**Product**
An electric rotisserie ring: a ring that stands between the bowl and lid of a charcoal kettle grill and carries a motor-driven spit.

**Who and why**
Owners of 57 cm kettle grills want to spit-roast with the lid on, without altering the grill.

**Must fit**
- Bowl rim: 570 mm outside diameter.
- Lid: made to seat on a 570 mm rim; its lip measures up to 580 mm outside.
- Earthed 230 V, 50 Hz mains.

**Use targets**
- Turn 10 kg of balanced food, centred over the fire, at 2 to 3 rpm.
- Turn a 5 kg roast whose centre of mass lies 15 mm off the spit.
- Hold food 200 to 400 mm long.
- Keep food up to 180 mm across above the level of the bowl's rim, with the spit loaded.
- The spit must not work out of its drive while turning.
- The loaded spit lifts out without tools. The motor also comes off without tools, for indoor storage.
- Parts that touch food come apart for washing.

**Environment and safety**
- Outdoor use in dry weather, among grease, steam and smoke.
- The ring's wall reaches about 200 °C. The hand grip and the motor's case stay below 60 °C.
- Household electrical safety to EN 60335-1.

**Business**
- 20,000 kits a year.
- Factory cost: €35 or less, for a shop price near €130.
- Mass: 5 kg or less without the mains cord, so that one person can lift the kit on and off.

The designer's answer:

## What the food asks of the spit

Ten kilograms is 98 N. The spit's two supports will stand about 634 mm apart, one outside the ring and one in its wall. With the load at the ring's centre, the turning spit sees a bending moment of about 15.3 N m.

A 6 mm square bar bent across its corners has a section modulus of 25 mm³, so it would see 600 MPa. Drawn medium-carbon bar yields below that. An 8 mm square has 60 mm³ and sees 255 MPa. Lifting the roast by the handle lengthens the span to about 770 mm and raises this to about 310 MPa; drawn C45 yields above 500 MPa, so it carries both as single loads. But turning reverses the 255 MPa over and over, and chrome plating lowers fatigue strength, so the spit's fatigue life must still be worked out before release. Its sag is FL³/48EI = 7.3 mm. I take 8 mm.

Square bar also drives the forks without keys: a thumbscrew on a flat stops each fork from turning and sliding.

## How high the ring stands

Food 180 mm across needs 90 mm under the spit, plus the sag. I put the spit's axis 113 mm above the bowl's rim, which leaves 105 mm when loaded. The ring's top lies 32 mm above the axis, so there is room for a spit hole and a strip of sound wall over it.

The ring is 550 mm inside and 158 mm high. Its foot steps out into a skirt, 578 mm inside, that drops 13 mm over the bowl's rim with 4 mm of play all round. The top rim turns out to 570 mm, so the lid seats as on its own bowl.

Stainless steel would need no paint, but the cost aim rules it out: the ring is by far the largest piece of metal. It is 1 mm DC01 steel with stove paint and weighs about 2.4 kg. At 1.5 mm it would gain 1.2 kg and take the kit past 5 kg.

## Getting a loaded spit in and out

Two plain holes would hold the spit, but then it would have to be drawn out through the roast. So only the motor's side has a hole. The other side has a notch, open at the top.

A grooved bushing on the spit rests in the notch. Its groove is 4 mm wide on a 1 mm wall, which leaves 3 mm of end float. The drive socket holds about 12 mm of full square, so the spit cannot creep out while the bushing is locked.

To remove the spit, the cook raises the handle end. In the worst stopping position the bushing's thumbscrew points down and to one side, so it misses the notch and must rise about 61 mm to pass over the wall, 613 mm from the socket: 5.7°. The hole is therefore 32 mm wide, and the socket is tapered so that the spit can tilt in it.

## Torque: bigger motor or counterweight

A 5 kg roast 15 mm off centre needs 49 N × 15 mm = 0.74 N m. Friction adds about 0.13 N m, taking 0.4 for the dry bushing and 0.1 for oiled bronze. The total is 0.87 N m.

A small 4 W synchronous gear motor gives 0.8 N m at 2.5 rpm, just too little. A larger motor would cost more and need a larger case. A counterweight closes the gap with simple steel parts. A 300 g weight on a looped arm slides between 49 and 101 mm from the axis and offsets 0.14 to 0.31 N m. The handle clamps the loop against a collar, so balancing needs no tool.

The arm stands 320 mm from the ring's centre. The 35 mm weight then passes 12 mm outside a 580 mm lid lip.

## Keeping the motor cool and its shaft unloaded

A plastic case bolted to a 200 °C wall would soften. A metal case there would still cook the motor. I hang the motor unit on an open U bracket instead, which puts the case 90 mm from the wall with air between. The case can then be flame-retardant PC-ABS.

The bracket is 2.5 mm S235. The spit's 45 N acts 83 mm from the wall, and with the unit's own weight the moment is about 4.4 N m. The weakest section runs through a pair of bolt slots, where 38 mm of width is left: 4.4 N m / 40 mm³ = 110 MPa. The slots let the socket be lined up about 3.5 mm to either side.

Two clips on the motor plate slide down over the bracket's outer leg, so the unit lifts off by hand once the spit is out.

The spit's load should not reach the gear motor's 7 mm shaft. The coupling therefore runs in a 16 mm bronze bush, at 45 N / (16 × 20 mm) = 0.14 MPa, and fits loosely on the shaft. The price is about 10° of backlash.

## Forks for short and long food

Each fork has a turned hub and two bent wires, which give four points. The long points reach 88 mm past the hub. With those of both forks meeting, 176 mm is left between the hubs; slid apart, the hubs leave 474 mm.

## Processes at 20,000 a year

- **Ring:** punched as a flat strip, rolled and seam-welded; then the rims are rolled out and the bolt seats pressed. One thickness serves throughout.
- **Bracket, motor plate, cover:** stamped. The plate is DC01, because its clips are lanced and bent.
- **Housing:** injection moulded with every opening along the pull, so the mould needs no slides.
- **Coupling:** metal injection moulded in stainless steel, which forms both sockets; the journal is then turned.
- **Spit:** sawn from drawn bar, with turned ends.
- **Hubs, bushing, collar, weight:** turned from bar.
- **Prongs and arm:** bent wire. The prongs are welded to the hubs before plating.
- **Handle:** phenolic, moulded round a brass insert.

Spit, forks and bushing are nickel and chrome plated, since paint would scrape off under the thumbscrews and into the food.

Gear motor, rocker switch, cord with plug, strain relief, bronze bush, thumbscrews and fasteners are bought.

## Order of assembly

1. Press the earth stud, stand-offs and bronze bush into the cover. Fit the coupling and gear motor.
2. Snap the switch and cord into the housing and wire them with the drive lying beside it.
3. Close the housing; add spacers and motor plate; drive three screws. Test earth, insulation and rotation.
4. Bolt the bracket to the ring and slide the motor unit on.
5. Fit bushing, collar, counterweight, handle and forks to the spit. Put its point in the socket and its bushing in the notch.

## Check against the brief

- **Bowl and lid:** met; 578 mm skirt, 570 mm top rim, counterweight 12 mm outside the lid's lip.
- **Earthed 230 V, 50 Hz mains:** plug, three-core cord and motor suit earthed 230 V; the motor's order must also state 2.5 rpm at 50 Hz.
- **10 kg balanced, 2 to 3 rpm:** speed and torque met by calculation; 2.5 rpm, with friction taking about 0.23 of 0.8 N m. The spit's fatigue life under this load is still to be worked out.
- **5 kg, 15 mm off:** met by calculation; the limit is about 20 mm with the counterweight.
- **Food length:** met; 176 to 474 mm.
- **Food 180 mm across:** met; 211 mm clears the rim's level at full sag.
- **Spit stays in its drive:** met; 3 mm of float against about 12 mm engaged.
- **Tool-free removal:** motor met. For the spit, to be tested: fully home, the socket allows less than half of the 5.7° of tilt, so the cook must draw the spit out several millimetres while raising it.
- **Washing:** met; forks and bushing slide off the spit.
- **Grip and case below 60 °C:** to be tested. The handle's insert may reach about 95 °C, and with the guard at the handle's inner end it would run 15 mm into the grip. The guard therefore stands 30 mm out on a 145 mm handle: 15 mm to pass the insert's end, and 15 mm more because the phenolic next to it is hot too.
- **EN 60335-1:** missed. The motor case has no gasket and the switch is a plain one, so the unit must be kept from rain. A shower can still catch it in use and bring a shock, so both must be made splash-proof before release, at some cost. Still to be worked out are a wider ledge for the gasket, since the cover's is only 1.3 mm wide, a splash-proof switch, a sealed cord entry, a seal where the coupling turns in its bush, and drains that let no splash in. The closed case must then pass a splash test. The rest of the standard is to be tested.
- **Grease, steam and smoke:** not shown; they can enter the motor case at its drains and round the coupling. The seals still to be designed must keep them out too.
- **Mass:** met; a little over 4 kg without the cord.
- **Cost:** not costed. The painted ring, small motor and slide-free housing mould serve it, but parts, assembly and the missing seals must be priced against the €35 before release.

Weak spots I accept:
- A 10 kg roast may lie only about 9 mm off the spit, even with the counterweight.
- Hole and notch stay open and leak some air and smoke.
- The bushing runs dry on the notch's edge and will wear the paint there.

The model that follows still has the unsealed motor case. It may not go into production, because it can give a shock.

design.py (build123d, millimetres) builds the pieces and their assembly, and ends with product, the parts list, where each made piece names the folder of its shop programs. Its other words: bodies: what moves as one, the first standing still; joins: how the copies of a body hold; joints: a tree, each at 0 in the pose drawn; after: joints that move first; holds_by: the pair that keeps a setting, or hand, or load; stops: copies that meet at the end of a range; cables: drawn only; order: each copy with the way it comes from, and how far; show: about six seconds of the product at work; comes_out: pulls right out; in_place: wound, tied or threaded where it sits; carries: the load of its use; yearly: how many are made in a year; spec: the ratings, loads, sizes and flows of such a product; turn: leaves its place by turning; tolerances: datums, sizes and fits that matter, by piece. Part 1 of 2:

FILE: design.py
"""Electric rotisserie ring for a 57 cm kettle grill. The spit lies along x, with the motor at -x."""
from math import acos, copysign, cos, degrees, pi, radians, sin, sqrt, tan

from build123d import *


UP = (Align.CENTER, Align.CENTER, Align.MIN)
DOWN = (Align.CENTER, Align.CENTER, Align.MAX)

# Ring
RING_R, RING_H = 275, 158
RING_T = 1
WALL_R = RING_R + RING_T
RIM_R, RIM_FLAT, RIM_DROP, RIM_BEND = 285, 6.5, 2.5, 3  # held to the 570 mm of a kettle bowl's rim, so that its lid seats
SKIRT_R, SKIRT_H, SKIRT_BEND = 289, 13, 5  # goes over the rim of a 570 mm kettle bowl
SPIT_Z, SPIT_HOLE = 126, 32
NOTCH_W, NOTCH_MOUTH = 24, 29
BOLT_Y, BOLT_Z, BOLT_HOLE = 29, 69, 5.5
BOLTS_AT = [(-BOLT_Y, BOLT_Z), (BOLT_Y, BOLT_Z)]
SEAT_D, SEAT_FOOT, SEAT_H = 12, 22, 4  # flat seats pressed in the wall under the bracket

# Bracket
BRACKET_T, BRACKET_BEND, BRACKET_W, BRACKET_REACH, BRACKET_Z = 2.5, 3, 78, 73, 38
INNER_TOP, LOBE_R, CUTOUT_W, CUTOUT_Z = 98, 10, 20, 78
SLOT_L, SLOT_W, SLOT_R, SLOT_Y, SLOT_PITCH, SLOT_ROWS = 20, 5.5, 2.5, 25, 9.3, 5
SLOTS_AT = [(y, BOLT_Z + (row - SLOT_ROWS // 2) * SLOT_PITCH) for y in (-SLOT_Y, SLOT_Y) for row in range(SLOT_ROWS)]
PAD_L, PAD_W, PAD_R, PAD_H, PAD_Z = 10, 4, 1, 1, 54  # small emboss between the lowest slots, 3 thicknesses clear of the bend
TONGUE_W, TONGUE_TOP, FORK_W, FORK_Z = 62, 128, 23, 49  # forked tongue of the outer leg

# Motor unit: origin on the spit's axis in the housing's mouth, y up, z toward the ring
CASE_W, CASE_H, CASE_TOP, CASE_R, CASE_DRAFT = 83, 120, 40, 5, 2
CASE_Y = CASE_TOP - CASE_H / 2
BASE_DEPTH, CASE_DEPTH = 40, 63
FACE_W, FACE_SHOULDER, FACE_CROWN, FACE_BOTTOM, STEP_Y, EDGE_R = 54, 17, 26, -44, -51, 1.6
SWITCH_AT, SWITCH_HOLE = (22.5, -64), (13, 19.2)  # cut-out of a 21 x 15 snap-in rocker switch
RELIEF_AT, CORD_D = (-16.5, -64), 6.5
RELIEF_HOLE, RELIEF_FLATS = 12.8, 11.5  # double-D hole of a 1/2 inch strain relief bushing
CASE_WALL, CASE_LIP = 2.5, 1.2  # the cover lies in a rebate, on a ledge all round
DRAINS_AT, DRAIN_W, DRAIN_DEPTH = (-25, 25), 5, 3  # notches at the lowest edge of the mouth
CASE_SCREWS = [(-30, 29), (30, 29), (0, -68)]
BOSS_D, BOSS_BORE, BOSS_SEAT, BOSS_CORE, BOSS_DRAFT = 10, 5.6, 8, 5, 0.55  # for M4 x 8 heat-set inserts with a 6.3 knurl
RIB_T, RIB_L, RIB_Z = 1, 7, -3  # a rib ties each boss to the wall
COVER_T, COVER_PLAY, SCREW_HOLE = 1, 0.2, 4.5
SPACER_D, SPACER_WALL, SPACER_L = 8, 1.5, 15
# Standard flanged bronze bush 16 x 20 x 20, r7: pressed in the cover, it centres the plate and bears the coupling
BRONZE_BORE, BRONZE_D, BRONZE_L, BRONZE_FLANGE_D, BRONZE_FLANGE_T, BRONZE_TIGHT = 16, 20, 20, 24, 2, 0.04
BRONZE_Z = -COVER_T - BRONZE_FLANGE_T
PLATE_T, PLATE_HOLE = 1.5, BRONZE_D + 0.2
CLIP_ROOT, CLIP_W, CLIP_L, CLIP_Y, CLIP_PLAY = 36.5, 46, 13, -21.5, 0.4  # the clips lie behind the plate
CLIP_STEP = PLATE_T + BRACKET_T + 2 * CLIP_PLAY
SHOULDER_Z = SPIT_Z + CLIP_Y - CLIP_W / 2
UNIT_X = -(WALL_R + BRACKET_REACH + CLIP_PLAY + PLATE_T + SPACER_L)

# Gear motor of the 50 mm synchronous pattern, with a 7 mm shaft of two flats
CAN_D, CAN_L, CAN_Y, EAR_T, BEARING_D, BEARING_L = 50, 25, -12.75, 1, 12, 5
EAR_HOLES, SPARE_HOLES, EAR_HOLE_D, EAR_R = [(-28.6, -12.1), (28.6, -12.1)], [(-27.45, -19.5), (27.45, -19.5)], 4.2, 3.6
SHAFT_D, SHAFT_FLATS, SHAFT_L = 7, 5, 17.4
STANDOFF_D, STANDOFF_L = 7.1, 25  # M4, self-clinching
MOTOR_Z = -STANDOFF_L

# Earth, terminals and lock washers
EARTH_AT, EARTH_D, TAG_T = (-20, -45), 4, 0.8
WASHER_T, SPRING_WASHER_T = 0.8, 1.2  # as tightened
SWITCH_DEPTH, TAB, TAB_Y, PUSH_ON_L, PUSH_ON_TIGHT = 11, (4.8, 0.8, 6), 3.5, 18, 0.05  # 4.8 x 0.8 push-on tabs
CRIMP_D, CRIMP_L, CRIMP_Z, TIE_W = 5, 12, -10, 2.5  # the neutral's joint is tied to a standoff
CRIMP_AT = (EAR_HOLES[0][0], EAR_HOLES[0][1] - (STANDOFF_D + CRIMP_D) / 2)
COVER_HOLES = [(BRONZE_D, [(0, 0)]), (SCREW_HOLE, CASE_SCREWS), (STANDOFF_D, EAR_HOLES), (EARTH_D, [EARTH_AT])]

# Coupling, with a socket for 8 mm and 5/16 inch square spits
SOCKET_AF, SOCKET_R, SOCKET_FLOOR, SOCKET_MOUTH, SOCKET_DRAFT, FUNNEL_D, FUNNEL_L = 8.05, 0.45, -5, 18.5, 1, 13.5, 4  # 8.4 where it drives; its draft lets the spit tilt out
SHAFT_PLAY, SHAFT_DRAFT = 0.9, 1.2  # the shaft's socket closes to 0.4 of play at its floor
JOURNAL_PLAY = 0.2  # a loose running fit at 2.5 rpm: with the socket's play, the coupling follows a shaft that is 0.3 off the bush's axis
JOURNAL_D, JOURNAL_RAW, FLANGE_D, FLANGE_T, TAIL_D, END_PLAY, MOULD_DRAFT, ROOT_R = BRONZE_BORE - JOURNAL_PLAY, 17, 21, 3, 13, 0.5, 0.8, 0.4
JOURNAL_Z = BRONZE_Z - END_PLAY
FLANGE_Z, TAIL_Z = JOURNAL_Z - FLANGE_T, MOTOR_Z + BEARING_L + END_PLAY

# Spit
ROD, ROD_R, SPIT_TURN = 8, 0.2, 6
ROD_TIP, ROD_SHOULDER, ROD_POINT, ROD_TIP_D = UNIT_X + SOCKET_FLOOR, 305, 10, 1
STUD_D, STUD_PITCH, STUD_L, STUD_RELIEF_D, STUD_RELIEF_L = 8, 1.25, 30, 6.4, 2.5  # M8
SPIGOT_D, SPIGOT_L = 9.8, 16  # the collar's sleeve bears here and takes the handle's bending past the relief
BORE_D = 11.5  # clears the corners of a sharp, plated 8 mm square
THUMB_D, THUMB_PITCH, THUMB_L, THUMB_NECK, SPADE_W, SPADE_H, SPADE_T = 5, 0.8, 16, 2, 14, 11, 2.5
SPADE_Z = THUMB_L + THUMB_NECK + SPADE_H / 2
BREAK = 0.5  # chamfer on turned edges

# Forks: origin in the hub's back, z toward the points, thumbscrew along x
HUB_D, HUB_L, HUB_BODY, HUB_NECK, HUB_NOSE, HUB_SCREW = 23, 25, 12.5, 15, 2, 6
WIRE_D, WIRE_BEND = 4.5, 5
POINT_L, POINT_ANGLE, POINT_LAND = 8, 16, 0.5  # each point is ground on four facets
HUB_GROOVE = 2 * WIRE_D + 0.2
LONG_SPAN, LONG_L, SHORT_SPAN, SHORT_L = 94, 98, 73, 75
LONG_Z, SHORT_Z = HUB_BODY + WIRE_D / 2, HUB_BODY + HUB_GROOVE - WIRE_D / 2
WRAP_R = (HUB_NECK + WIRE_D) / 2
WRAP_ANGLE = degrees(acos(WIRE_BEND / (WRAP_R + WIRE_BEND)))
WRAP_X = (WRAP_R + WIRE_BEND) * sin(radians(WRAP_ANGLE))
LEFT_FORK_X, RIGHT_FORK_X = -169, 153

# Bushing: origin in its inner face
BUSH_D, BUSH_L, BUSH_BARREL, BUSH_FLANGE, BUSH_COLLAR = 22, 28, 20, 2.5, 12
BUSH_SCREW = 5
GROOVE_D, GROOVE_W = 15, 4
GROOVE_Z = BUSH_L - BUSH_FLANGE - GROOVE_W / 2
BUSH_X = RING_R + RING_T / 2 - GROOVE_Z
NOTCH_Z = SPIT_Z - GROOVE_D / 2

COLLAR_D, COLLAR_L, SLEEVE_BORE, SLEEVE_L = 18, 12, 10, 15
ARM_D, ARM_PITCH, LOOP_R, LOOP_L, ARM_BEND, ARM_ANGLE, ARM_STEM, ARM_TAIL, ARM_THREAD = 6, 1, 7.1, 52, 9, 30, 22, 4, 17
ARM_SLANT = (LOOP_R - 2 * ARM_BEND * (1 - cos(radians(ARM_ANGLE)))) / sin(radians(ARM_ANGLE))
ARM_L = LOOP_L + 2 * ARM_BEND * sin(radians(ARM_ANGLE)) + ARM_SLANT * cos(radians(ARM_ANGLE)) + ARM_STEM
ARM_X = ROD_SHOULDER + COLLAR_L + ARM_D / 2
WEIGHT_D, WEIGHT_L, WEIGHT_ON, WEIGHT_TAP, WEIGHT_DRILL = 35, 40, 10, 13, 17
HANDLE_L, GUARD_D, GUARD_Z, GUARD_T, NECK_D, NECK_Z, GRIP_D, GRIP_Z, SWELL_D, SWELL_Z = 145, 38, 30, 5, 24, 41, 27, 128, 33, 136  # the grip starts 15 past the hot insert
HANDLE_CORE_D, HANDLE_WEB, HANDLE_CROWN = 18, 5, 1
INSERT_D, INSERT_L, INSERT_DEPTH = 15, 20, 18


def both_sides(half):
    return half + [(-y, z, r) for y, z, r in reversed(half)]


def outline(corners):
    """A face with these (x, y, radius) corners."""
    with BuildSketch() as shape:
        with BuildLine():
            FilletPolyline(*[c[:2] for c in corners], radius=[c[2] for c in corners], close=True)
        make_face()
    return shape.sketch


def notch(top):
    """Corners (y, z, radius) of the bushing's rest, which widens toward the rim."""
    return both_sides([(NOTCH_MOUTH / 2, top, 0), (NOTCH_MOUTH / 2, RING_H - 2 * RIM_BEND, 2), (NOTCH_W / 2, NOTCH_Z + NOTCH_W / 2 + 2, 2), (NOTCH_W / 2, NOTCH_Z, NOTCH_W / 2 - 1)])


def ring_openings(top=RING_H):
    """The spit's hole and two bolt holes on the motor's side, and the notch opposite."""
    with BuildPart() as openings:
        with BuildSketch(Plane.YZ.offset(-RING_R)):
            with Locations(*BOLTS_AT):
                Circle(BOLT_HOLE / 2)
            with Locations((0, SPIT_Z)):
                Circle(SPIT_HOLE / 2)
        with BuildSketch(Plane.YZ.offset(RING_R)):
            add(outline(notch(top + 1)))
        extrude(amount=SKIRT_R - RING_R, both=True)
    return openings.part


def make_ring():
    outside = Plane.YZ.offset(-WALL_R)
    with BuildPart() as ring:
        with BuildSketch(Plane.XZ):
            with BuildLine():
                FilletPolyline((SKIRT_R, 0), (SKIRT_R, SKIRT_H), (RING_R, SKIRT_H), (RING_R, RING_H), (RING_R + RIM_FLAT, RING_H), (RIM_R, RING_H - RIM_DROP),
                               radius=(SKIRT_BEND, RIM_BEND + RING_T, RIM_BEND + RING_T, RIM_BEND + RING_T))
                offset(amount=RING_T, side=Side.RIGHT)
            make_face()
        revolve(axis=Axis.Z)
        with BuildPart():
            with Locations(outside), Locations(*BOLTS_AT):
                Cone(SEAT_D / 2, SEAT_FOOT / 2, SEAT_H, align=UP)
            Cylinder(RING_R + RING_T / 2, RING_H, align=UP, mode=Mode.SUBTRACT)
        with Locations(outside.offset(RING_T)), Locations(*BOLTS_AT):
            Cone(SEAT_D / 2 - RING_T / 3, SEAT_FOOT / 2 - RING_T / 3, SEAT_H, align=UP, mode=Mode.SUBTRACT)
        add(ring_openings(), mode=Mode.SUBTRACT)
    return ring.part


def make_bracket():
    """Origin on the floor, under the face that bears on the ring."""
    with BuildPart() as bracket:
        with BuildSketch(Plane.XZ):
            with BuildLine():
                FilletPolyline((0, INNER_TOP), (0, BRACKET_Z), (-BRACKET_REACH, BRACKET_Z), (-BRACKET_REACH, TONGUE_TOP), radius=BRACKET_BEND + BRACKET_T)
                offset(amount=BRACKET_T, side=Side.RIGHT)
            make_face()
        extrude(amount=BRACKET_W / 2, both=True)
        for x, leg in ((0, inner_leg()), (BRACKET_T - BRACKET_REACH, outer_leg())):
            with BuildSketch(Plane.YZ.offset(x)):
                with Locations((0, BRACKET_Z + BRACKET_BEND + BRACKET_T)):
                    Rectangle(2 * BRACKET_W, TONGUE_TOP, align=(Align.CENTER, Align.MIN))
                add(outline(leg), mode=Mode.SUBTRACT)
            extrude(amount=-BRACKET_T, mode=Mode.SUBTRACT)
        with BuildSketch(Plane.YZ), Locations(*SLOTS_AT):
            RectangleRounded(SLOT_L, SLOT_W, SLOT_R)
        extrude(amount=-BRACKET_T, mode=Mode.SUBTRACT)
        for x, mode in ((-BRACKET_T, Mode.ADD), (0, Mode.SUBTRACT)):
            with BuildSketch(Plane.YZ.offset(x)), Locations((0, PAD_Z)):
                RectangleRounded(PAD_L + 2 * PAD_H, PAD_W + 2 * PAD_H, PAD_R + PAD_H)
            extrude(amount=-PAD_H, taper=45, mode=mode)
    return bracket.part


def inner_leg():
    """Corners (y, z, radius) of the leg on the ring: two lobes round a cut-out."""
    return both_sides([(BRACKET_W / 2, BRACKET_Z, 0), (BRACKET_W / 2, INNER_TOP, LOBE_R), (CUTOUT_W / 2, INNER_TOP, LOBE_R - 1), (CUTOUT_W / 2, CUTOUT_Z, CUTOUT_W / 2 - 0.5)])


def outer_leg():
    """Corners of the motor's leg: shoulders for the clips, and a tongue forked round coupling and screw head."""
    return both_sides([(BRACKET_W / 2, BRACKET_Z, 0), (BRACKET_W / 2, SHOULDER_Z, 1.5), (TONGUE_W / 2, SHOULDER_Z, 1), (TONGUE_W / 2, TONGUE_TOP, 8),
                       (FORK_W / 2, TONGUE_TOP, 4), (FORK_W / 2, FORK_Z, FORK_W / 2 - 0.5)])


def case_form(inset=0):
    """The housing's outer body, or the room in it: a drafted box, a bevelled hump with an arched face, and the step."""
    slope, lean = 1.2 * inset, BASE_DEPTH * tan(radians(CASE_DRAFT))
    crease = BASE_DEPTH - inset * 0.3
    with BuildPart() as form:
        for depth, less in ((0, inset), (crease, inset + lean)):
            with BuildSketch(Plane.XY.offset(-depth)), Locations((0, CASE_Y)):
                RectangleRounded(CASE_W - 2 * less, CASE_H - 2 * less, CASE_R - inset)
        with BuildSketch(Plane.XY.offset(inset - CASE_DEPTH)) as face:
            half, bottom = FACE_W / 2 - slope / 2, CASE_TOP - CASE_H + lean + slope
            with BuildLine():
                Polyline((half, FACE_SHOULDER - slope / 2), (half, bottom), (-half, bottom), (-half, FACE_SHOULDER - slope / 2))
                ThreePointArc((-half, FACE_SHOULDER - slope / 2), (0, FACE_CROWN - slope / 2), (half, FACE_SHOULDER - slope / 2))
            make_face()
            fillet(face.vertices(), CASE_R - inset)
        loft(ruled=True)
        with BuildSketch(Plane.YZ):
            rise = (FACE_BOTTOM - STEP_Y) / (CASE_DEPTH - BASE_DEPTH)
            floor, y = inset - BASE_DEPTH, STEP_Y + inset * (sqrt(1 + rise**2) - rise)
            Polygon((-CASE_H, floor), (-CASE_H, floor - CASE_DEPTH), (y + rise * CASE_DEPTH, floor - CASE_DEPTH), (y, floor), align=None)
        extrude(amount=CASE_W, both=True, mode=Mode.SUBTRACT)
        level = form.edges().filter_by(Plane.XY).filter_by_position(Axis.Z, -CASE_DEPTH, -1)
        ceiling = form.faces().sort_by_distance((0, (STEP_Y + FACE_BOTTOM) / 2 + inset, -(BASE_DEPTH + CASE_DEPTH) / 2))[0]
        fillet({*level, *ceiling.edges()}, EDGE_R - inset / 2)
    return form.part


def housing_room():
    """The inside: the room less three ribbed bosses, with the cover's rebate, two drains and the openings for switch and cord."""
    taper = CASE_DEPTH * tan(radians(BOSS_DRAFT))
    boss = turned([(BOSS_BORE, 0), (BOSS_D, 0), (BOSS_D + 2 * taper, -CASE_DEPTH), (BOSS_CORE - 2 * taper, -CASE_DEPTH - BOSS_SEAT), (BOSS_CORE, -BOSS_SEAT), (BOSS_BORE, -BOSS_SEAT)])
    with BuildPart() as room:
        add(case_form(CASE_WALL))
        with Locations(*[(x, y, -COVER_T) for x, y in CASE_SCREWS]):
            add(boss, mode=Mode.SUBTRACT)
        with BuildSketch(Plane.XY.offset(RIB_Z)), Locations(*[(x, y + copysign((BOSS_D + RIB_L) / 2 - RIB_T, y)) for x, y in CASE_SCREWS]):
            Rectangle(RIB_T, RIB_L)
        extrude(amount=-CASE_DEPTH, taper=-BOSS_DRAFT, mode=Mode.SUBTRACT)
        with BuildSketch(), Locations((0, CASE_Y)):
            RectangleRounded(CASE_W - 2 * CASE_LIP, CASE_H - 2 * CASE_LIP, CASE_R - CASE_LIP)
        extrude(amount=-COVER_T)
        with BuildSketch(), Locations(*[(x, CASE_TOP - CASE_H) for x in DRAINS_AT]):
            Rectangle(DRAIN_W, 3 * CASE_WALL)
        extrude(amount=-DRAIN_DEPTH, taper=2 * CASE_DRAFT)
        with BuildSketch(Plane.XY.offset(-BASE_DEPTH)):
            with Locations(SWITCH_AT):
                Rectangle(*SWITCH_HOLE)
            with Locations(RELIEF_AT):
                add(two_flats(RELIEF_HOLE, RELIEF_FLATS))
        extrude(amount=CASE_WALL)
    return room.part


def make_housing():
    with BuildPart() as housing:
        add(case_form())
        add(housing_room(), mode=Mode.SUBTRACT)
    return housing.part


def make_cover():
    """Closes the housing and carries the gear motor"""
    less = CASE_LIP + COVER_PLAY
    with BuildPart() as cover:
        with BuildSketch():
            with Locations((0, CASE_Y)):
                RectangleRounded(CASE_W - 2 * less, CASE_H - 2 * less, CASE_R - less)
            for d, places in COVER_HOLES:
                with Locations(*places):
                    Circle(d / 2, mode=Mode.SUBTRACT)
        extrude(amount=-COVER_T)
    return cover.part


def make_plate():
    """Carries the bronze bush's outer end. Its two lanced clips slide over the bracket's tongue."""
    with BuildPart() as plate:
        with BuildSketch():
            with Locations((0, CASE_Y)):
                RectangleRounded(CASE_W, CASE_H, CASE_R)
            Circle(PLATE_HOLE / 2, mode=Mode.SUBTRACT)
            with Locations(*CASE_SCREWS):
                Circle(SCREW_HOLE / 2, mode=Mode.SUBTRACT)
            with Locations((0, CLIP_Y)), GridLocations(2 * CLIP_ROOT - CLIP_L, 0, 2, 1):
                Rectangle(CLIP_L, CLIP_W, mode=Mode.SUBTRACT)
        extrude(amount=PLATE_T)
        with BuildSketch(Plane.XZ.offset(-CLIP_Y)):
            knee, tip = PLATE_T / 2 * tan(radians(22.5)), CLIP_ROOT - CLIP_L + CLIP_STEP * (sqrt(2) - 1)
            Polygon((CLIP_ROOT + 1, 0), (CLIP_ROOT + 1, PLATE_T), (CLIP_ROOT + knee, PLATE_T), (CLIP_ROOT + knee - CLIP_STEP, CLIP_STEP + PLATE_T), (tip, CLIP_STEP + PLATE_T),
                    (tip, CLIP_STEP), (CLIP_ROOT - knee - CLIP_STEP, CLIP_STEP), (CLIP_ROOT - knee, 0), align=None)
            mirror(about=Plane.YZ)
        extrude(amount=CLIP_W / 2, both=True)
    return plate.part


def make_spacer():
    with BuildPart() as spacer:
        Cylinder(SPACER_D / 2, SPACER_L, align=UP)
        Hole(SPACER_D / 2 - SPACER_WALL)
    return spacer.part


def two_flats(d, flats):
    with BuildSketch() as section:
        Circle(d / 2)
        Rectangle(flats, 2 * d, mode=Mode.INTERSECT)
    return section.sketch


def coupling_moulding():
    """Two flats take the motor's shaft, and a funnel leads the spit into the square."""
    with BuildPart() as moulding:
        with BuildSketch(Plane.XY.offset(FLANGE_Z)):
            Circle(FLANGE_D / 2)
        extrude(amount=FLANGE_T)
        for d, start, end in ((JOURNAL_RAW, JOURNAL_Z, SOCKET_MOUTH), (TAIL_D, FLANGE_Z, TAIL_Z)):
            with BuildSketch(Plane.XY.offset(start)):
                Circle(d / 2)
            extrude(amount=end - start, taper=MOULD_DRAFT)
        with BuildSketch(Plane.XY.offset(SOCKET_FLOOR)):
            RectangleRounded(SOCKET_AF, SOCKET_AF, SOCKET_R)
        extrude(amount=SOCKET_MOUTH - SOCKET_FLOOR, taper=-SOCKET_DRAFT, mode=Mode.SUBTRACT)
        with BuildSketch(Plane.XY.offset(TAIL_Z)):
            add(two_flats(SHAFT_D + SHAFT_PLAY, SHAFT_FLATS + SHAFT_PLAY))
        extrude(amount=SHAFT_L - BEARING_L, taper=SHAFT_DRAFT, mode=Mode.SUBTRACT)
        roots = moulding.edges().filter_by_position(Axis.Z, TAIL_Z + 1, JOURNAL_Z).filter_by(Plane.XY)
        fillet([e for e in roots if e.length < pi * (JOURNAL_RAW + 1)], ROOT_R)
        with Locations((0, 0, SOCKET_MOUTH)):
            Cone(ROD / 2, FUNNEL_D / 2, FUNNEL_L, align=DOWN, mode=Mode.SUBTRACT)
    return moulding.part


def make_coupling():
    """The journal is turned to run in the bronze bush, behind which the flange is trapped."""
    with BuildPart() as coupling:
        add(coupling_moulding())
        with BuildSketch(Plane.XZ):
            add(outline([(JOURNAL_D / 2, JOURNAL_Z, ROOT_R), (FLANGE_D, JOURNAL_Z, 0), (FLANGE_D, SOCKET_MOUTH, 0), (JOURNAL_D / 2 - BREAK, SOCKET_MOUTH, 0), (JOURNAL_D / 2, SOCKET_MOUTH - BREAK, 0)]))
        revolve(axis=Axis.Z, mode=Mode.SUBTRACT)
    return coupling.part


def turned(profile):
    """A solid of revolution about z from (diameter, z) corners."""
    with BuildPart() as piece:
        with BuildSketch(Plane.XZ):
            Polygon(*[(d / 2, z) for d, z in profile], align=None)
        revolve(axis=Axis.Z)
    return piece.part

def make_rod():
    """Along z, with the origin at the ring's centre."""
    corner, spigot, end = ROD * sqrt(2), ROD_SHOULDER - SPIGOT_L, ROD_SHOULDER + STUD_L
    with BuildPart() as rod:
        with BuildSketch(Plane.XY.offset(ROD_TIP)):
            RectangleRounded(ROD, ROD, ROD_R)
        extrude(amount=ROD_SHOULDER - ROD_TIP)
        add(turned([(0, ROD_TIP), (ROD_TIP_D, ROD_TIP), (corner, ROD_TIP + ROD_POINT), (corner, spigot - 1), (SPIGOT_D, spigot), (SPIGOT_D, end), (0, end)]), mode=Mode.INTERSECT)
        add(turned([(0, ROD_SHOULDER), (STUD_RELIEF_D, ROD_SHOULDER), (STUD_RELIEF_D, ROD_SHOULDER + STUD_RELIEF_L), (STUD_D, ROD_SHOULDER + STUD_RELIEF_L),
                    (STUD_D, end - 2 * BREAK), (STUD_D - 4 * BREAK, end), (0, end)]))
    return rod.part


def make_hub():
    with BuildPart() as hub:
        add(turned([(BORE_D, 0), (HUB_D - 2 * BREAK, 0), (HUB_D, BREAK), (HUB_D, HUB_BODY), (HUB_NECK, HUB_BODY), (HUB_NECK, HUB_BODY + HUB_GROOVE),
                    (HUB_D, HUB_BODY + HUB_GROOVE), (HUB_D, HUB_L - HUB_NOSE), (HUB_NECK, HUB_L), (BORE_D, HUB_L)]))
        with BuildSketch(Plane.YZ), Locations((0, HUB_SCREW)):
            Circle(THUMB_D / 2)
        extrude(amount=HUB_D, mode=Mode.SUBTRACT)
    return hub.part


def prong_point():
    with BuildPart() as point:
        with BuildSketch():
            side = POINT_LAND + 2 * POINT_L * tan(radians(POINT_ANGLE))
            Rectangle(side, side, rotation=45)
        extrude(amount=POINT_L, taper=POINT_ANGLE)
        Cylinder(WIRE_D / 2, POINT_L, align=UP, mode=Mode.INTERSECT)
    return point.part


def make_prongs(span, length):
    """One wire: two pointed prongs along z, and between them a bow that lies in the hub's groove."""
    x, straight, a = span / 2, length - POINT_L, radians(WRAP_ANGLE)
    touch = (WRAP_R * sin(a), WRAP_R * cos(a), 0)
    with BuildPart() as wire:
        with BuildLine() as path:
            FilletPolyline((x, 0, straight), (x, 0, 0), (WRAP_X, 0, 0), radius=WIRE_BEND)
            TangentArc((WRAP_X, 0, 0), touch, tangent=(-1, 0, 0))
            mirror(about=Plane.YZ)
            ThreePointArc(touch, (0, WRAP_R, 0), (-touch[0], touch[1], 0))
        with BuildSketch(Plane.XY.offset(straight)), Locations((x, 0)):
            Circle(WIRE_D / 2)
        sweep(path=path.wire())
        add([Pos(side * x, 0, straight) * prong_point() for side in (1, -1)])
    return wire.part


def make_long_prongs():
    return make_prongs(LONG_SPAN, LONG_L)


def make_short_prongs():
    return make_prongs(SHORT_SPAN, SHORT_L)


def make_bushing():
    near, far = GROOVE_Z - GROOVE_W / 2, GROOVE_Z + GROOVE_W / 2
    with BuildPart() as bushing:
        add(turned([(BORE_D, 0), (BUSH_D - 2 * BREAK, 0), (BUSH_D, BREAK), (BUSH_D, BUSH_COLLAR), (BUSH_BARREL, BUSH_COLLAR), (BUSH_BARREL, near), (GROOVE_D, near),
                    (GROOVE_D, far), (BUSH_D, far), (BUSH_D, BUSH_L - BREAK), (BUSH_D - 2 * BREAK, BUSH_L), (BORE_D, BUSH_L)]))
        with BuildSketch(Plane.YZ), Locations((0, BUSH_SCREW)):
            Circle(THUMB_D / 2)
        extrude(amount=BUSH_D, mode=Mode.SUBTRACT)
    return bushing.part


def make_collar():
    """A nut with a sleeve. The origin lies on the rod's shoulder."""
    with BuildPart() as collar:
        with Locations((0, 0, -SLEEVE_L)):
            Cylinder(COLLAR_D / 2, SLEEVE_L + COLLAR_L, align=UP)
        chamfer(collar.edges().filter_by(GeomType.CIRCLE), BREAK)
        Hole(STUD_D / 2)
        Cylinder(SLEEVE_BORE / 2, SLEEVE_L, align=DOWN, mode=Mode.SUBTRACT)
    return collar.part


def make_arm():
    """A long loop round the stud, and a threaded stem along -y. The origin is the centre of the loop's end."""
    with BuildPart() as arm:
        with BuildLine() as path:
            run = Line((0, -ARM_L), (0, ARM_STEM - ARM_L))
            for radius, angle, feed in arm_bends():
                bend = JernArc(run @ 1, run % 1, radius, angle)
                run = Line(bend @ 1, bend @ 1 + (bend % 1) * feed)
        with BuildSketch(Plane.XZ.offset(ARM_L)):
            Circle(ARM_D / 2)
        sweep(path=path.wire())
    return arm.part


def arm_bends():
    """(radius, angle to the left, straight that follows), from the stem on."""
    return [(ARM_BEND, -ARM_ANGLE, ARM_SLANT), (ARM_BEND, ARM_ANGLE, LOOP_L), (LOOP_R, 180, LOOP_L), (ARM_BEND, ARM_ANGLE, ARM_TAIL)]


def make_weight():
    with BuildPart() as weight:
        Cylinder(WEIGHT_D / 2, WEIGHT_L, align=DOWN)
        chamfer(weight.edges().filter_by(GeomType.CIRCLE), 2 * BREAK)
        Hole(ARM_D / 2, WEIGHT_TAP)
        Hole((ARM_D - ARM_PITCH) / 2, WEIGHT_DRILL)
    return weight.part


def make_insert():
    """Hexagonal blind brass insert, with a groove that the moulding locks into."""
    with BuildPart() as insert:
        with BuildSketch():
            RegularPolygon(INSERT_D / 2, 6, major_radius=False)
        extrude(amount=INSERT_L)
        with BuildSketch(Plane.XY.offset(INSERT_L / 2)):
            Circle(INSERT_D)
            Circle(INSERT_D / 2 - 1, mode=Mode.SUBTRACT)
        extrude(amount=2, both=True, mode=Mode.SUBTRACT)
        Cylinder(STUD_D / 2, INSERT_DEPTH, align=UP, mode=Mode.SUBTRACT)
    return insert.part


def handle_form():
    """A shank round the insert, a finger guard, a grip that widens the way it is pulled, and a swell at the end."""
    with BuildPart() as form:
        with BuildSketch(Plane.XZ):
            add(outline([(0, 0, 0), (HANDLE_CORE_D / 2, 0, 0), (NECK_D / 2, HANDLE_CROWN, 1), (NECK_D / 2, GUARD_Z, 2), (GUARD_D / 2, GUARD_Z + HANDLE_CROWN, 1.5), (GUARD_D / 2, GUARD_Z + GUARD_T, 1.5), (NECK_D / 2, NECK_Z, 8), (GRIP_D / 2, GRIP_Z, 15),
                         (SWELL_D / 2, SWELL_Z, 8), (SWELL_D / 2, HANDLE_L - HANDLE_CROWN, 4), (HANDLE_CORE_D / 2, HANDLE_L, 0), (0, HANDLE_L, 0)]))
        revolve(axis=Axis.Z)
    return form.part


def handle_core():
    with BuildPart() as core:
        with BuildSketch(Plane.XY.offset(HANDLE_L)):
            Circle(HANDLE_CORE_D / 2)
        extrude(amount=INSERT_L + HANDLE_WEB - HANDLE_L, taper=1)
    return core.part


def make_handle():
    with BuildPart() as handle:
        add(handle_form())
        add([handle_core(), make_insert()], mode=Mode.SUBTRACT)
        Cylinder(STUD_D / 2, INSERT_DEPTH, align=UP, mode=Mode.SUBTRACT)
    return handle.part


# Bought parts


def make_thumbscrew():
    """The origin is the tip."""
    with BuildPart() as screw:
        Cylinder(THUMB_D / 2, THUMB_L, align=UP)
        chamfer(screw.edges().filter_by(GeomType.CIRCLE), BREAK)
        with Locations((0, 0, THUMB_L)):
            Cone(THUMB_D / 2 - BREAK, SPADE_T / 2 - 0.1, 3 * THUMB_NECK, align=UP)
        with BuildSketch(Plane.XZ), Locations((0, SPADE_Z)):
            Ellipse(SPADE_W / 2, SPADE_H / 2)
        extrude(amount=SPADE_T / 2, both=True)
    return screw.part


def make_pan_screw(d, length, head_d, head_h):
    with BuildPart() as screw:
        Cylinder(head_d / 2, head_h, align=UP)
        fillet(screw.edges().sort_by(Axis.Z)[-1], head_h / 2)
        Cylinder(d / 2, length, align=DOWN)
        with BuildSketch(Plane.XY.offset(head_h)):
            Rectangle(d, d / 5)
            Rectangle(d / 5, d)
        extrude(amount=-head_h / 2, mode=Mode.SUBTRACT)
    return screw.part


def make_cap_screw(d, length, head_d, key):
    with BuildPart() as screw:
        Cylinder(head_d / 2, d, align=UP)
        Cylinder(d / 2, length, align=DOWN)
        with BuildSketch(Plane.XY.offset(d)):
            RegularPolygon(key / 2, 6, major_radius=False)
        extrude(amount=-0.55 * d, mode=Mode.SUBTRACT)
    return screw.part


def make_nut(d, flats, height, flange=0):
    with BuildPart() as nut:
        with BuildSketch():
            RegularPolygon(flats / 2, 6, major_radius=False)
        extrude(amount=height)
        if flange:
            add(turned([(0, 0), (flange, 0), (flange, 1), (flats - 1, 2), (0, 2)]))
        Hole(d / 2)
    return nut.part


def make_sleeve(d, bore, length, align=UP):
    with BuildPart() as sleeve:
        Cylinder(d / 2, length, align=align)
        Hole(bore / 2)
    return sleeve.part


def make_bronze_bush():
    with BuildPart() as bush:
        Cylinder(BRONZE_FLANGE_D / 2, BRONZE_FLANGE_T, align=UP)
        Cylinder((BRONZE_D + BRONZE_TIGHT) / 2, BRONZE_L, align=UP)
        Hole(BRONZE_BORE / 2)
        chamfer(bush.edges().filter_by(GeomType.CIRCLE).filter_by(lambda e: e.radius < BRONZE_D / 2 or e.center().Z > BRONZE_L / 2), BREAK)
    return bush.part


def make_stud():
    with BuildPart() as stud:
        Cylinder(EARTH_D / 2, 10, align=UP)
    return stud.part


def make_tag():
    with BuildPart() as tag:
        with BuildSketch():
            Circle(4)
            Rectangle(12, 3.5, align=(Align.MIN, Align.CENTER))
            Circle(2.15, mode=Mode.SUBTRACT)
        extrude(amount=TAG_T)
        with BuildSketch(Plane.YZ.offset(7)), Locations((0, 2)):
            Circle(1.9)
        extrude(amount=5)
    return tag.part


def make_gear_motor():
    """The origin lies on the shaft's axis, in the face that the ears bear with."""
    with BuildPart() as motor:
        with Locations((0, CAN_Y)):
            Cylinder(CAN_D / 2, CAN_L, align=DOWN)
        with BuildSketch():
            Polygon(*SPARE_HOLES, *reversed(EAR_HOLES), align=None)
            offset(amount=EAR_R)
            with Locations(*EAR_HOLES, *SPARE_HOLES):
                Circle(EAR_HOLE_D / 2, mode=Mode.SUBTRACT)
        extrude(amount=-EAR_T)
        Cylinder(BEARING_D / 2, BEARING_L, align=UP)
        with Locations((0, CAN_Y - CAN_D / 2, -CAN_L / 2)):
            Box(12, 6, 6)  # outlet of the coil's two leads
        with Locations((0, 0, BEARING_L)):
            Hole(SHAFT_D / 2 + 0.01, 2 * BEARING_L)
    return motor.part


def make_motor_shaft():
    with BuildPart() as shaft:
        Cylinder(SHAFT_D / 2, 2 * BEARING_L)
        with BuildSketch():
            add(two_flats(SHAFT_D, SHAFT_FLATS))
        extrude(amount=SHAFT_L)
        chamfer(shaft.faces().sort_by(Axis.Z)[-1].edges(), BREAK)
    return shaft.part


def make_switch():
    """Panel face at z = 0, body below, long side along y."""
    with BuildPart() as switch:
        Box(15, 21, 2, align=UP)
        Box(12.7, 19, SWITCH_DEPTH, align=DOWN)
        with BuildSketch(Plane.YZ):
            Polygon((9.4, -CASE_WALL), (9.4, -7), (10.1, -CASE_WALL), align=None)  # snap barbs
            mirror(about=Plane.YZ)
        extrude(amount=3, both=True)
        with Locations((0, 0, -SWITCH_DEPTH)), GridLocations(0, 2 * TAB_Y, 1, 2):
            Box(*TAB, align=DOWN)
        with Locations((0, 0, 2)):
            Box(10.4, 17, 8, align=DOWN, mode=Mode.SUBTRACT)
        with BuildSketch(Plane.YZ):
            Circle(1.05)
        extrude(amount=6, both=True, mode=Mode.SUBTRACT)
    return switch.part


def make_rocker():
    with BuildPart() as rocker:
        with BuildSketch(Plane.YZ):
            with BuildLine():
                Polyline((-7.5, 3.8), (-8, -1), (8, -1), (7.5, 3.8))
                ThreePointArc((7.5, 3.8), (0, 3), (-7.5, 3.8))
            make_face()
        extrude(amount=5, both=True)
        with BuildSketch(Plane.YZ):
            Circle(0.99)
        extrude(amount=5.9, both=True)
    return rocker.part


def make_relief():
    """Panel face at z = 0. It snaps behind the wall, and its flats keep it from turning."""
    with BuildPart() as relief:
        add(turned([(CORD_D, 6), (16.5, 6), (17.5, 0), (RELIEF_HOLE - 0.1, 0), (RELIEF_HOLE - 0.1, -CASE_WALL), (RELIEF_HOLE + 1, -CASE_WALL), (RELIEF_HOLE - 2, -7), (CORD_D, -7)]))
        fillet(relief.edges().filter_by(GeomType.CIRCLE).group_by(Axis.Z)[-1].sort_by(SortBy.RADIUS)[-1], 2)
        with GridLocations(RELIEF_FLATS - 0.1 + 4, 0, 2, 1):
            Box(4, 2 * RELIEF_HOLE, 8, align=DOWN, mode=Mode.SUBTRACT)
        with BuildSketch(Plane.XY.offset(6)):
            RectangleRounded(9, 10, 2)  # the jaw stands proud of the head
            Circle(CORD_D / 2, mode=Mode.SUBTRACT)
        extrude(amount=1)
    return relief.part


def make_push_on():
    """Fully insulated receptacle, from the root of its tab along -z."""
    with BuildPart() as receptacle:
        Box(7, 4, PUSH_ON_L / 2, align=DOWN)
        Cylinder(1.9, PUSH_ON_L, align=DOWN)
        Box(TAB[0], TAB[1] - PUSH_ON_TIGHT, TAB[2], align=DOWN, mode=Mode.SUBTRACT)
    return receptacle.part


def make_crimp():
    """Closed-end connector, with its mouth at z = 0."""
    with BuildPart() as crimp:
        Cylinder(CRIMP_D / 2, CRIMP_L, align=DOWN)
        fillet(crimp.edges().sort_by(Axis.Z)[0], 2)
    return crimp.part


def make_tie():
    with BuildPart() as tie:
        for more, mode in ((1, Mode.ADD), (0, Mode.SUBTRACT)):
            with BuildSketch(Plane.XY.offset(CRIMP_Z - CRIMP_L / 2)):
                for place, d in ((EAR_HOLES[0], STANDOFF_D), (CRIMP_AT, CRIMP_D)):
                    with Locations(place):
                        Circle(d / 2 + more)
                make_hull()
            extrude(amount=TIE_W / 2, both=True, mode=mode)
    return tie.part


def make_plug():
    """CEE 7/7 earthed plug, from its cord's end along z"""
    with BuildPart() as plug:
        add(turned([(0, 0), (9, 0), (12, 18), (30, 30), (36, 32), (36, 50), (0, 50)]))
        with Locations((0, 0, 50)), GridLocations(0, 19, 1, 2):
            Cylinder(2.4, 19, align=UP)
    return plug.part


# Places
UNIT = Pos(UNIT_X, 0, SPIT_Z) * Plane.YZ.location
SPIT = Pos(0, 0, SPIT_Z) * Plane.YZ.location * Rot(0, 0, SPIT_TURN)
LEFT_FORK = SPIT * Pos(0, 0, LEFT_FORK_X)
RIGHT_FORK = SPIT * Pos(0, 0, RIGHT_FORK_X) * Rot(0, 0, -90) * Rot(180, 0, 0)
BUSHING = SPIT * Pos(0, 0, BUSH_X) * Rot(0, 0, 90)
THUMBS = [place * Pos(ROD / 2, 0, z) * Rot(0, 90, 0) * Rot(0, 0, turn) for place, z, turn in ((LEFT_FORK, HUB_SCREW, 0), (RIGHT_FORK, HUB_SCREW, 128), (BUSHING, BUSH_SCREW, 50))]
ARM = Pos(ARM_X, 0, SPIT_Z) * Plane.YZ.location
WEIGHT = ARM * Pos(0, WEIGHT_ON - ARM_L, 0) * Rot(-90, 0, 0)
HANDLE = SPIT * Pos(0, 0, ARM_X + ARM_D / 2)
BOLTS = [Pos(-RING_R, y, z) * Rot(0, 90, 0) for y, z in BOLTS_AT]
MOTOR = UNIT * Pos(0, 0, MOTOR_Z)
MOTOR_SCREWS = [MOTOR * Pos(*xy, -EAR_T) * Rot(180, 0, 0) for xy in EAR_HOLES]
SWITCH, RELIEF = (UNIT * Pos(*xy, -BASE_DEPTH) * Rot(0, 180, 0) for xy in (SWITCH_AT, RELIEF_AT))
EARTH = UNIT * Pos(*EARTH_AT) * Rot(0, 180, 0)
PUSH_ONS = [SWITCH * Pos(0, y, -SWITCH_DEPTH) for y in (-TAB_Y, TAB_Y)]
CRIMP = UNIT * Pos(*CRIMP_AT, CRIMP_Z)
PLUG = Pos(-620, 110, 18) * Rot(0, -90, 0)
ROCKER_TILT = 11

if __name__ == "__main__":
    hub, long_prongs, short_prongs, thumbscrew = make_hub(), make_long_prongs(), make_short_prongs(), make_thumbscrew()
    bolt, flange_nut, case_screw = make_pan_screw(5, 20, 9.5, 3.7), make_nut(5, 8, 5, 11.8), make_pan_screw(4, 25, 8, 3.1)
    spacer, cap_screw, push_on = make_spacer(), make_cap_screw(4, 8, 7, 3), make_push_on()
    standoff, case_insert = make_sleeve(STANDOFF_D, 4, STANDOFF_L), make_sleeve(BOSS_BORE, 4, BOSS_SEAT, DOWN)
    washer, spring_washer = make_sleeve(8, 4.3, WASHER_T), make_sleeve(7, 4.1, SPRING_WASHER_T)
    assembly = Compound(children=[
        Location() * make_ring(),  # Ring-1
        Pos(-WALL_R, 0, 0) * make_bracket(),  # Bracket-1
        *[place * bolt for place in BOLTS],  # Bolt
        *[place * Pos(0, 0, -RING_T - BRACKET_T) * Rot(180, 0, 0) * flange_nut for place in BOLTS],  # Flange nut
        UNIT * make_housing(),  # Housing-1
        *[UNIT * Pos(*xy, -COVER_T) * case_insert for xy in CASE_SCREWS],  # Case insert
        UNIT * make_cover(),  # Cover-1
        UNIT * Pos(0, 0, BRONZE_Z) * make_bronze_bush(),  # Bronze bush-1
        UNIT * Pos(0, 0, SPACER_L) * make_plate(),  # Motor plate-1
        *[UNIT * Pos(*xy) * spacer for xy in CASE_SCREWS],  # Spacer
        *[UNIT * Pos(*xy, SPACER_L + PLATE_T) * washer for xy in CASE_SCREWS],  # Lock washer
        *[UNIT * Pos(*xy, SPACER_L + PLATE_T + WASHER_T) * case_screw for xy in CASE_SCREWS],  # Case screw
        *[UNIT * Pos(*xy) * Rot(180, 0, 0) * standoff for xy in EAR_HOLES],  # Standoff
        MOTOR * make_gear_motor(),  # Gear motor-1
        MOTOR * Rot(0, 0, SPIT_TURN) * make_motor_shaft(),  # Motor shaft-1
        *[place * spring_washer for place in MOTOR_SCREWS],  # Motor washer
        *[place * Pos(0, 0, SPRING_WASHER_T) * cap_screw for place in MOTOR_SCREWS],  # Motor screw
        UNIT * Rot(0, 0, SPIT_TURN) * make_coupling(),  # Coupling-1
        EARTH * make_stud(),  # Earth stud-1
        EARTH * Pos(0, 0, COVER_T) * Rot(0, 0, -90) * make_tag(),  # Earth tag-1
        EARTH * Pos(0, 0, COVER_T + TAG_T) * washer,  # Lock washer-4
        EARTH * Pos(0, 0, COVER_T + TAG_T + WASHER_T) * make_nut(EARTH_D, 7, 3.2),  # Earth nut-1
        SWITCH * make_switch(),  # Switch-1
        SWITCH * Rot(-ROCKER_TILT, 0, 0) * make_rocker(),  # Switch rocker-1
        RELIEF * make_relief(),  # Strain relief-1
        *[place * push_on for place in PUSH_ONS],  # Push-on terminal
        CRIMP * make_crimp(),  # Crimp connector-1
        UNIT * make_tie(),  # Cable tie-1
        PLUG * make_plug(),  # Plug-1
        SPIT * make_rod(),  # Spit rod-1
        *[place * hub for place in (LEFT_FORK, RIGHT_FORK)],  # Fork hub
        *[place * Pos(0, 0, LONG_Z) * Rot(0, 0, 135) * long_prongs for place in (LEFT_FORK, RIGHT_FORK)],  # Long prongs
        *[place * Pos(0, 0, SHORT_Z) * Rot(0, 0, -135) * short_prongs for place in (LEFT_FORK, RIGHT_FORK)],  # Short prongs
        BUSHING * make_bushing(),  # Bushing-1
        *[place * thumbscrew for place in THUMBS],  # Thumbscrew
        SPIT * Pos(0, 0, ROD_SHOULDER) * make_collar(),  # Collar-1
        ARM * make_arm(),  # Weight arm-1
        WEIGHT * make_nut(ARM_D, 10, 5.2),  # Weight nut-1
        WEIGHT * make_weight(),  # Counterweight-1
        HANDLE * make_insert(),  # Handle insert-1
        HANDLE * make_handle(),  # Handle-1
    ])


def at(place, x=0, y=0, z=0):
    return list((place * Pos(x, y, z)).position)


def way(place, x=0, y=0, z=1):
    return list((place * Pos(x, y, z)).position - place.position)


def wire(finish, *points):
    """A core of the cord inside the housing: each point is (place, position, direction)."""
    return {"d": 2, "finish": finish, "through": [["frame", at(place, *p), way(place, *d)] for place, p, d in points]}


def thread(male, d, pitch, start, end):
    return {"male": male, "d": d, "pitch": pitch, "from": start, "to": end}


def fork(n):
    return [f"Fork hub-{n}", f"Long prongs-{n}", f"Short prongs-{n}"]


def fork_steps(n, place):
    return [{"put": [f"Fork hub-{n}"]},
            {"put": [f"Long prongs-{n}"], "from": way(place, -1, -1, 0), "travel": 30},
            {"put": [f"Short prongs-{n}"], "from": way(place, 1, -1, 0), "travel": 30},
            {"put": [f"Thumbscrew-{n}"], "from": way(place, 1, 0, 0), "travel": 15}]


X, BACK, Z = [1, 0, 0], [-1, 0, 0], [0, 0, 1]
GEAR_MOTOR = "synchronous gear motor 50 mm, 230 V 4 W, 2.5 rpm, 0.8 Nm, impedance protected"
ROCKER_SWITCH = "snap-in rocker switch 21 x 15, 250 V 6 A"
LEADS = (0, CAN_Y - CAN_D / 2 - 3, -CAN_L / 2)
WALL_GAP = sqrt(RING_R**2 - (ROD / 2 + SPADE_Z + 2 * THUMB_PITCH) ** 2) + LEFT_FORK_X + HUB_SCREW - SPADE_W / 2
FLOAT = (GROOVE_W - RING_T) / 2
PRONG_GAP = RIGHT_FORK_X - LEFT_FORK_X - 2 * (LONG_Z + LONG_L)

product = {
    "name": "Electric rotisserie ring for a 57 cm kettle grill",
    "yearly": 20000,
    "pieces": {
        "Ring": {"folder": "ring", "material": "steel DC01", "finish": "#303133 paint"},  # silicone stove paint
        "Bracket": {"folder": "bracket", "material": "mild steel S235", "finish": "black paint"},  # heat-resistant silicone powder, as on the motor plate

        "Housing": {"folder": "housing", "material": "PC-ABS V0", "finish": "#323335 plastic"},
        "Cover": {"folder": "cover", "material": "galvanised steel DX51D", "finish": "zinc steel"},

        "Motor plate": {"folder": "motor_plate", "material": "steel DC01", "finish": "black paint"},
        "Spacer": {"folder": "spacer", "material": "mild steel S235", "finish": "blackened steel"},  # black zinc
        "Coupling": {"folder": "coupling", "material": "stainless steel 304", "finish": "stainless steel"},
        "Spit rod": {"folder": "spit_rod", "material": "steel C45", "finish": "chrome",
                     "threads": [thread(True, STUD_D, STUD_PITCH, [0, 0, ROD_SHOULDER + STUD_L], [0, 0, ROD_SHOULDER + STUD_RELIEF_L])]},
        "Fork hub": {"folder": "fork_hub", "material": "mild steel S235", "finish": "chrome"},
        "Long prongs": {"folder": "long_prongs", "material": "mild steel S235", "finish": "chrome"},
        "Short prongs": {"folder": "short_prongs", "material": "mild steel S235", "finish": "chrome"},
        "Bushing": {"folder": "bushing", "material": "mild steel S235", "finish": "chrome"},
        "Collar": {"folder": "collar", "material": "free-cutting steel 11SMnPb30", "finish": "chrome",
                   "threads": [thread(False, STUD_D, STUD_PITCH, [0, 0, 0], [0, 0, COLLAR_L])]},
        "Weight arm": {"folder": "weight_arm", "material": "mild steel S235", "finish": "chrome",
                       "threads": [thread(True, ARM_D, ARM_PITCH, [0, -ARM_L, 0], [0, ARM_THREAD - ARM_L, 0])]},
        "Counterweight": {"folder": "counterweight", "material": "free-cutting steel 11SMnPb30", "finish": "chrome",
                          "threads": [thread(False, ARM_D, ARM_PITCH, [0, 0, 0], [0, 0, -WEIGHT_TAP])]},
        "Handle": {"folder": "handle", "material": "bakelite", "finish": "black plastic"},
        "Handle insert": {"bought": "hexagonal blind moulded-in insert M8 x 20", "material": "brass", "finish": "brass", "grams": 24,
                          "threads": [thread(False, STUD_D, STUD_PITCH, [0, 0, 0], [0, 0, INSERT_DEPTH])]},
        "Thumbscrew": {"bought": "spade thumb screw M5 x 16, stainless A2", "material": "stainless steel 304", "finish": "stainless steel", "grams": 6,
                       "threads": [thread(True, THUMB_D, THUMB_PITCH, [0, 0, THUMB_L], [0, 0, 0])]},
        "Bolt": {"bought": "ISO7045 M5x20", "material": "stainless steel 304", "finish": "stainless steel"},
        "Flange nut": {"bought": "serrated flange nut DIN 6923 M5, stainless A2", "material": "stainless steel 304", "finish": "stainless steel", "grams": 2,
                       "threads": [thread(False, 5, 0.8, [0, 0, 0], [0, 0, 5])]},
        "Case screw": {"bought": "ISO7045 M4x25", "material": "stainless steel 304", "finish": "stainless steel"},
        "Case insert": {"bought": "knurled heat-set insert M4 x 8, for a 5.6 hole", "material": "brass", "finish": "brass", "grams": 1,
                        "threads": [thread(False, 4, 0.7, [0, 0, 0], [0, 0, -BOSS_SEAT])]},
        "Bronze bush": {"bought": "oil-filled sintered flanged bush 16 x 20 x 20", "material": "sintered bronze", "finish": "bronze", "grams": 17},
        "Standoff": {"bought": "STANDOFF M4x25", "material": "stainless steel 304", "finish": "stainless steel"},
        "Motor screw": {"bought": "ISO4762 M4x8", "material": "stainless steel 304", "finish": "stainless steel"},
        "Motor washer": {"bought": "spring lock washer DIN 7980 M4, stainless A2", "material": "stainless steel 304", "finish": "stainless steel", "grams": 0.2},
        "Lock washer": {"bought": "serrated lock washer DIN 6798 A M4, stainless A2", "material": "stainless steel 304", "finish": "stainless steel", "grams": 0.2},
        "Weight nut": {"bought": "ISO4032 M6", "material": "stainless steel 304", "finish": "stainless steel"},
        "Earth stud": {"bought": "STUD M4x10", "material": "stainless steel 304", "finish": "stainless steel"},
        "Earth nut": {"bought": "ISO4032 M4", "material": "stainless steel 304", "finish": "stainless steel"},
        "Earth tag": {"bought": "crimp ring terminal M4", "material": "brass", "finish": "tin", "grams": 1},
        "Gear motor": {"bought": GEAR_MOTOR, "material": "steel", "finish": "zinc steel", "grams": 110},
        "Motor shaft": {"bought": GEAR_MOTOR, "material": "steel", "finish": "steel", "grams": 6},
        "Switch": {"bought": ROCKER_SWITCH, "material": "PA6 V0", "finish": "#2c2c2e plastic", "grams": 3},
        "Switch rocker": {"bought": ROCKER_SWITCH, "material": "PA6 V0", "finish": "#2c2c2e plastic", "grams": 1},
        "Strain relief": {"bought": "snap-in strain relief bushing, cord clamp for 6.5 mm cord", "material": "PA6", "finish": "black plastic", "grams": 2},
        "Push-on terminal": {"bought": "fully insulated crimp receptacle terminal 4.8 x 0.8", "material": "brass", "finish": "red plastic", "grams": 1},
        "Crimp connector": {"bought": "insulated closed-end crimp connector 1.5 mm2, 250 V", "material": "PA6", "finish": "white plastic", "grams": 1},
        "Cable tie": {"bought": "cable tie 2.5 x 100", "material": "PA6", "finish": "white plastic", "grams": 0.3},
        "Plug": {"bought": "earthed mains plug CEE 7/7, 250 V 16 A, on 4 m of H05RN-F 3G0.75", "material": "PVC", "finish": "black plastic", "grams": 45},
    },
    "bodies": {
        "frame": ["Ring-1"],  # the bracket is lined up in its slots once, before the nuts are tightened
        "rocker": ["Switch rocker-1"],
        "spit": ["Motor shaft-1", "Coupling-1", "Spit rod-1", "Collar-1"],  # the rod is only plugged in: with its bushing lifted from the notch it draws out
        "bushing": ["Bushing-1"], "bushing thumbscrew": ["Thumbscrew-3"],
        "left fork": fork(1), "left thumbscrew": ["Thumbscrew-1"],
        "right fork": fork(2), "right thumbscrew": ["Thumbscrew-2"],
        "handle": ["Handle-1", "Handle insert-1"],
        "counterweight": ["Weight arm-1", "Weight nut-1", "Counterweight-1"],
    },
    "joins": [
        ["Motor plate-1", "Bracket-1", "rests"],  # its clips hook round the tongue, and with the spit out the motor slides up and off
        *[[copy, "Cover-1", "press"] for copy in ("Earth stud-1", "Standoff-1", "Standoff-2")],  # self-clinching: the sheet flows under their heads
        ["Bronze bush-1", "Cover-1", "press"],
        *[[f"Case insert-{n}", "Housing-1", "press"] for n in (1, 2, 3)],  # knurled, and melted into the bosses
        ["Switch-1", "Housing-1", "snap"], ["Strain relief-1", "Housing-1", "snap"],
        *[[f"Push-on terminal-{n}", "Switch-1", "press"] for n in (1, 2)],  # pushed on: their rolled springs grip the tabs
        *[["Cable tie-1", copy, "tie"] for copy in ("Standoff-1", "Crimp connector-1")],
        *[[prongs, fork(n)[0], "weld"] for n in (1, 2) for prongs in fork(n)[1:]],  # resistance welds
        ["Handle-1", "Handle insert-1", "overmould"],
    ],
    "joints": [
        {"name": "switch", "type": "hinge", "on": "frame", "moves": "rocker", "at": at(SWITCH), "axis": way(SWITCH, 1, 0, 0), "range": [0, 2 * ROCKER_TILT], "holds_by": ["Switch rocker-1", "Switch-1"]},
        {"name": "spit", "type": "hinge", "on": "frame", "moves": "spit", "at": at(UNIT), "axis": X, "holds_by": ["Motor shaft-1", "Gear motor-1"]},
        *[{"name": f"{name} thumbscrew", "type": "screw", "on": body, "moves": f"{name} thumbscrew", "at": at(place), "axis": way(place), "pitch": THUMB_PITCH, "range": [0, 3600], "comes_out": True}
          for name, body, place in zip(("left", "right", "bushing"), ("left fork", "right fork", "bushing"), THUMBS)],
        # These three ranges hold with the spit in the ring. Once it is out, bushing and forks slide along the whole rod and off its point
        {"name": "bushing", "type": "slide", "on": "spit", "moves": "bushing", "at": at(BUSHING), "axis": X, "range": [-FLOAT, FLOAT],
         "after": {"bushing thumbscrew": 360}, "holds_by": ["Thumbscrew-3", "Spit rod-1"]},
        {"name": "left fork", "type": "slide", "on": "spit", "moves": "left fork", "at": at(LEFT_FORK), "axis": X, "range": [-WALL_GAP, PRONG_GAP],
         "after": {"left thumbscrew": 360}, "holds_by": ["Thumbscrew-1", "Spit rod-1"]},
        {"name": "right fork", "type": "slide", "on": "spit", "moves": "right fork", "at": at(RIGHT_FORK), "axis": X, "range": [-PRONG_GAP, BUSH_X - RIGHT_FORK_X],
         "after": {"right thumbscrew": 360}, "holds_by": ["Thumbscrew-2", "Spit rod-1"]},
        {"name": "handle", "type": "screw", "on": "spit", "moves": "handle", "at": at(HANDLE), "axis": X, "pitch": STUD_PITCH, "range": [0, 4320], "comes_out": True},
        {"name": "balance", "type": "turn-slide", "on": "spit", "moves": "counterweight", "at": at(ARM), "axis": Z, "about": X, "range": {"slide": [0, LOOP_L], "turn": [-180, 180]},
         "after": {"handle": 360}, "holds_by": ["Handle insert-1", "Weight arm-1"]},
    ],
    "stops": [
        {"joint": "left fork", "at": -WALL_GAP, "between": ["Thumbscrew-1", "Ring-1"]},
        {"joint": "left fork", "at": PRONG_GAP, "between": ["Long prongs-1", "Long prongs-2"]},
        {"joint": "right fork", "at": -PRONG_GAP, "between": ["Long prongs-2", "Long prongs-1"]},
        {"joint": "right fork", "at": BUSH_X - RIGHT_FORK_X, "between": ["Fork hub-2", "Bushing-1"]},
    ],
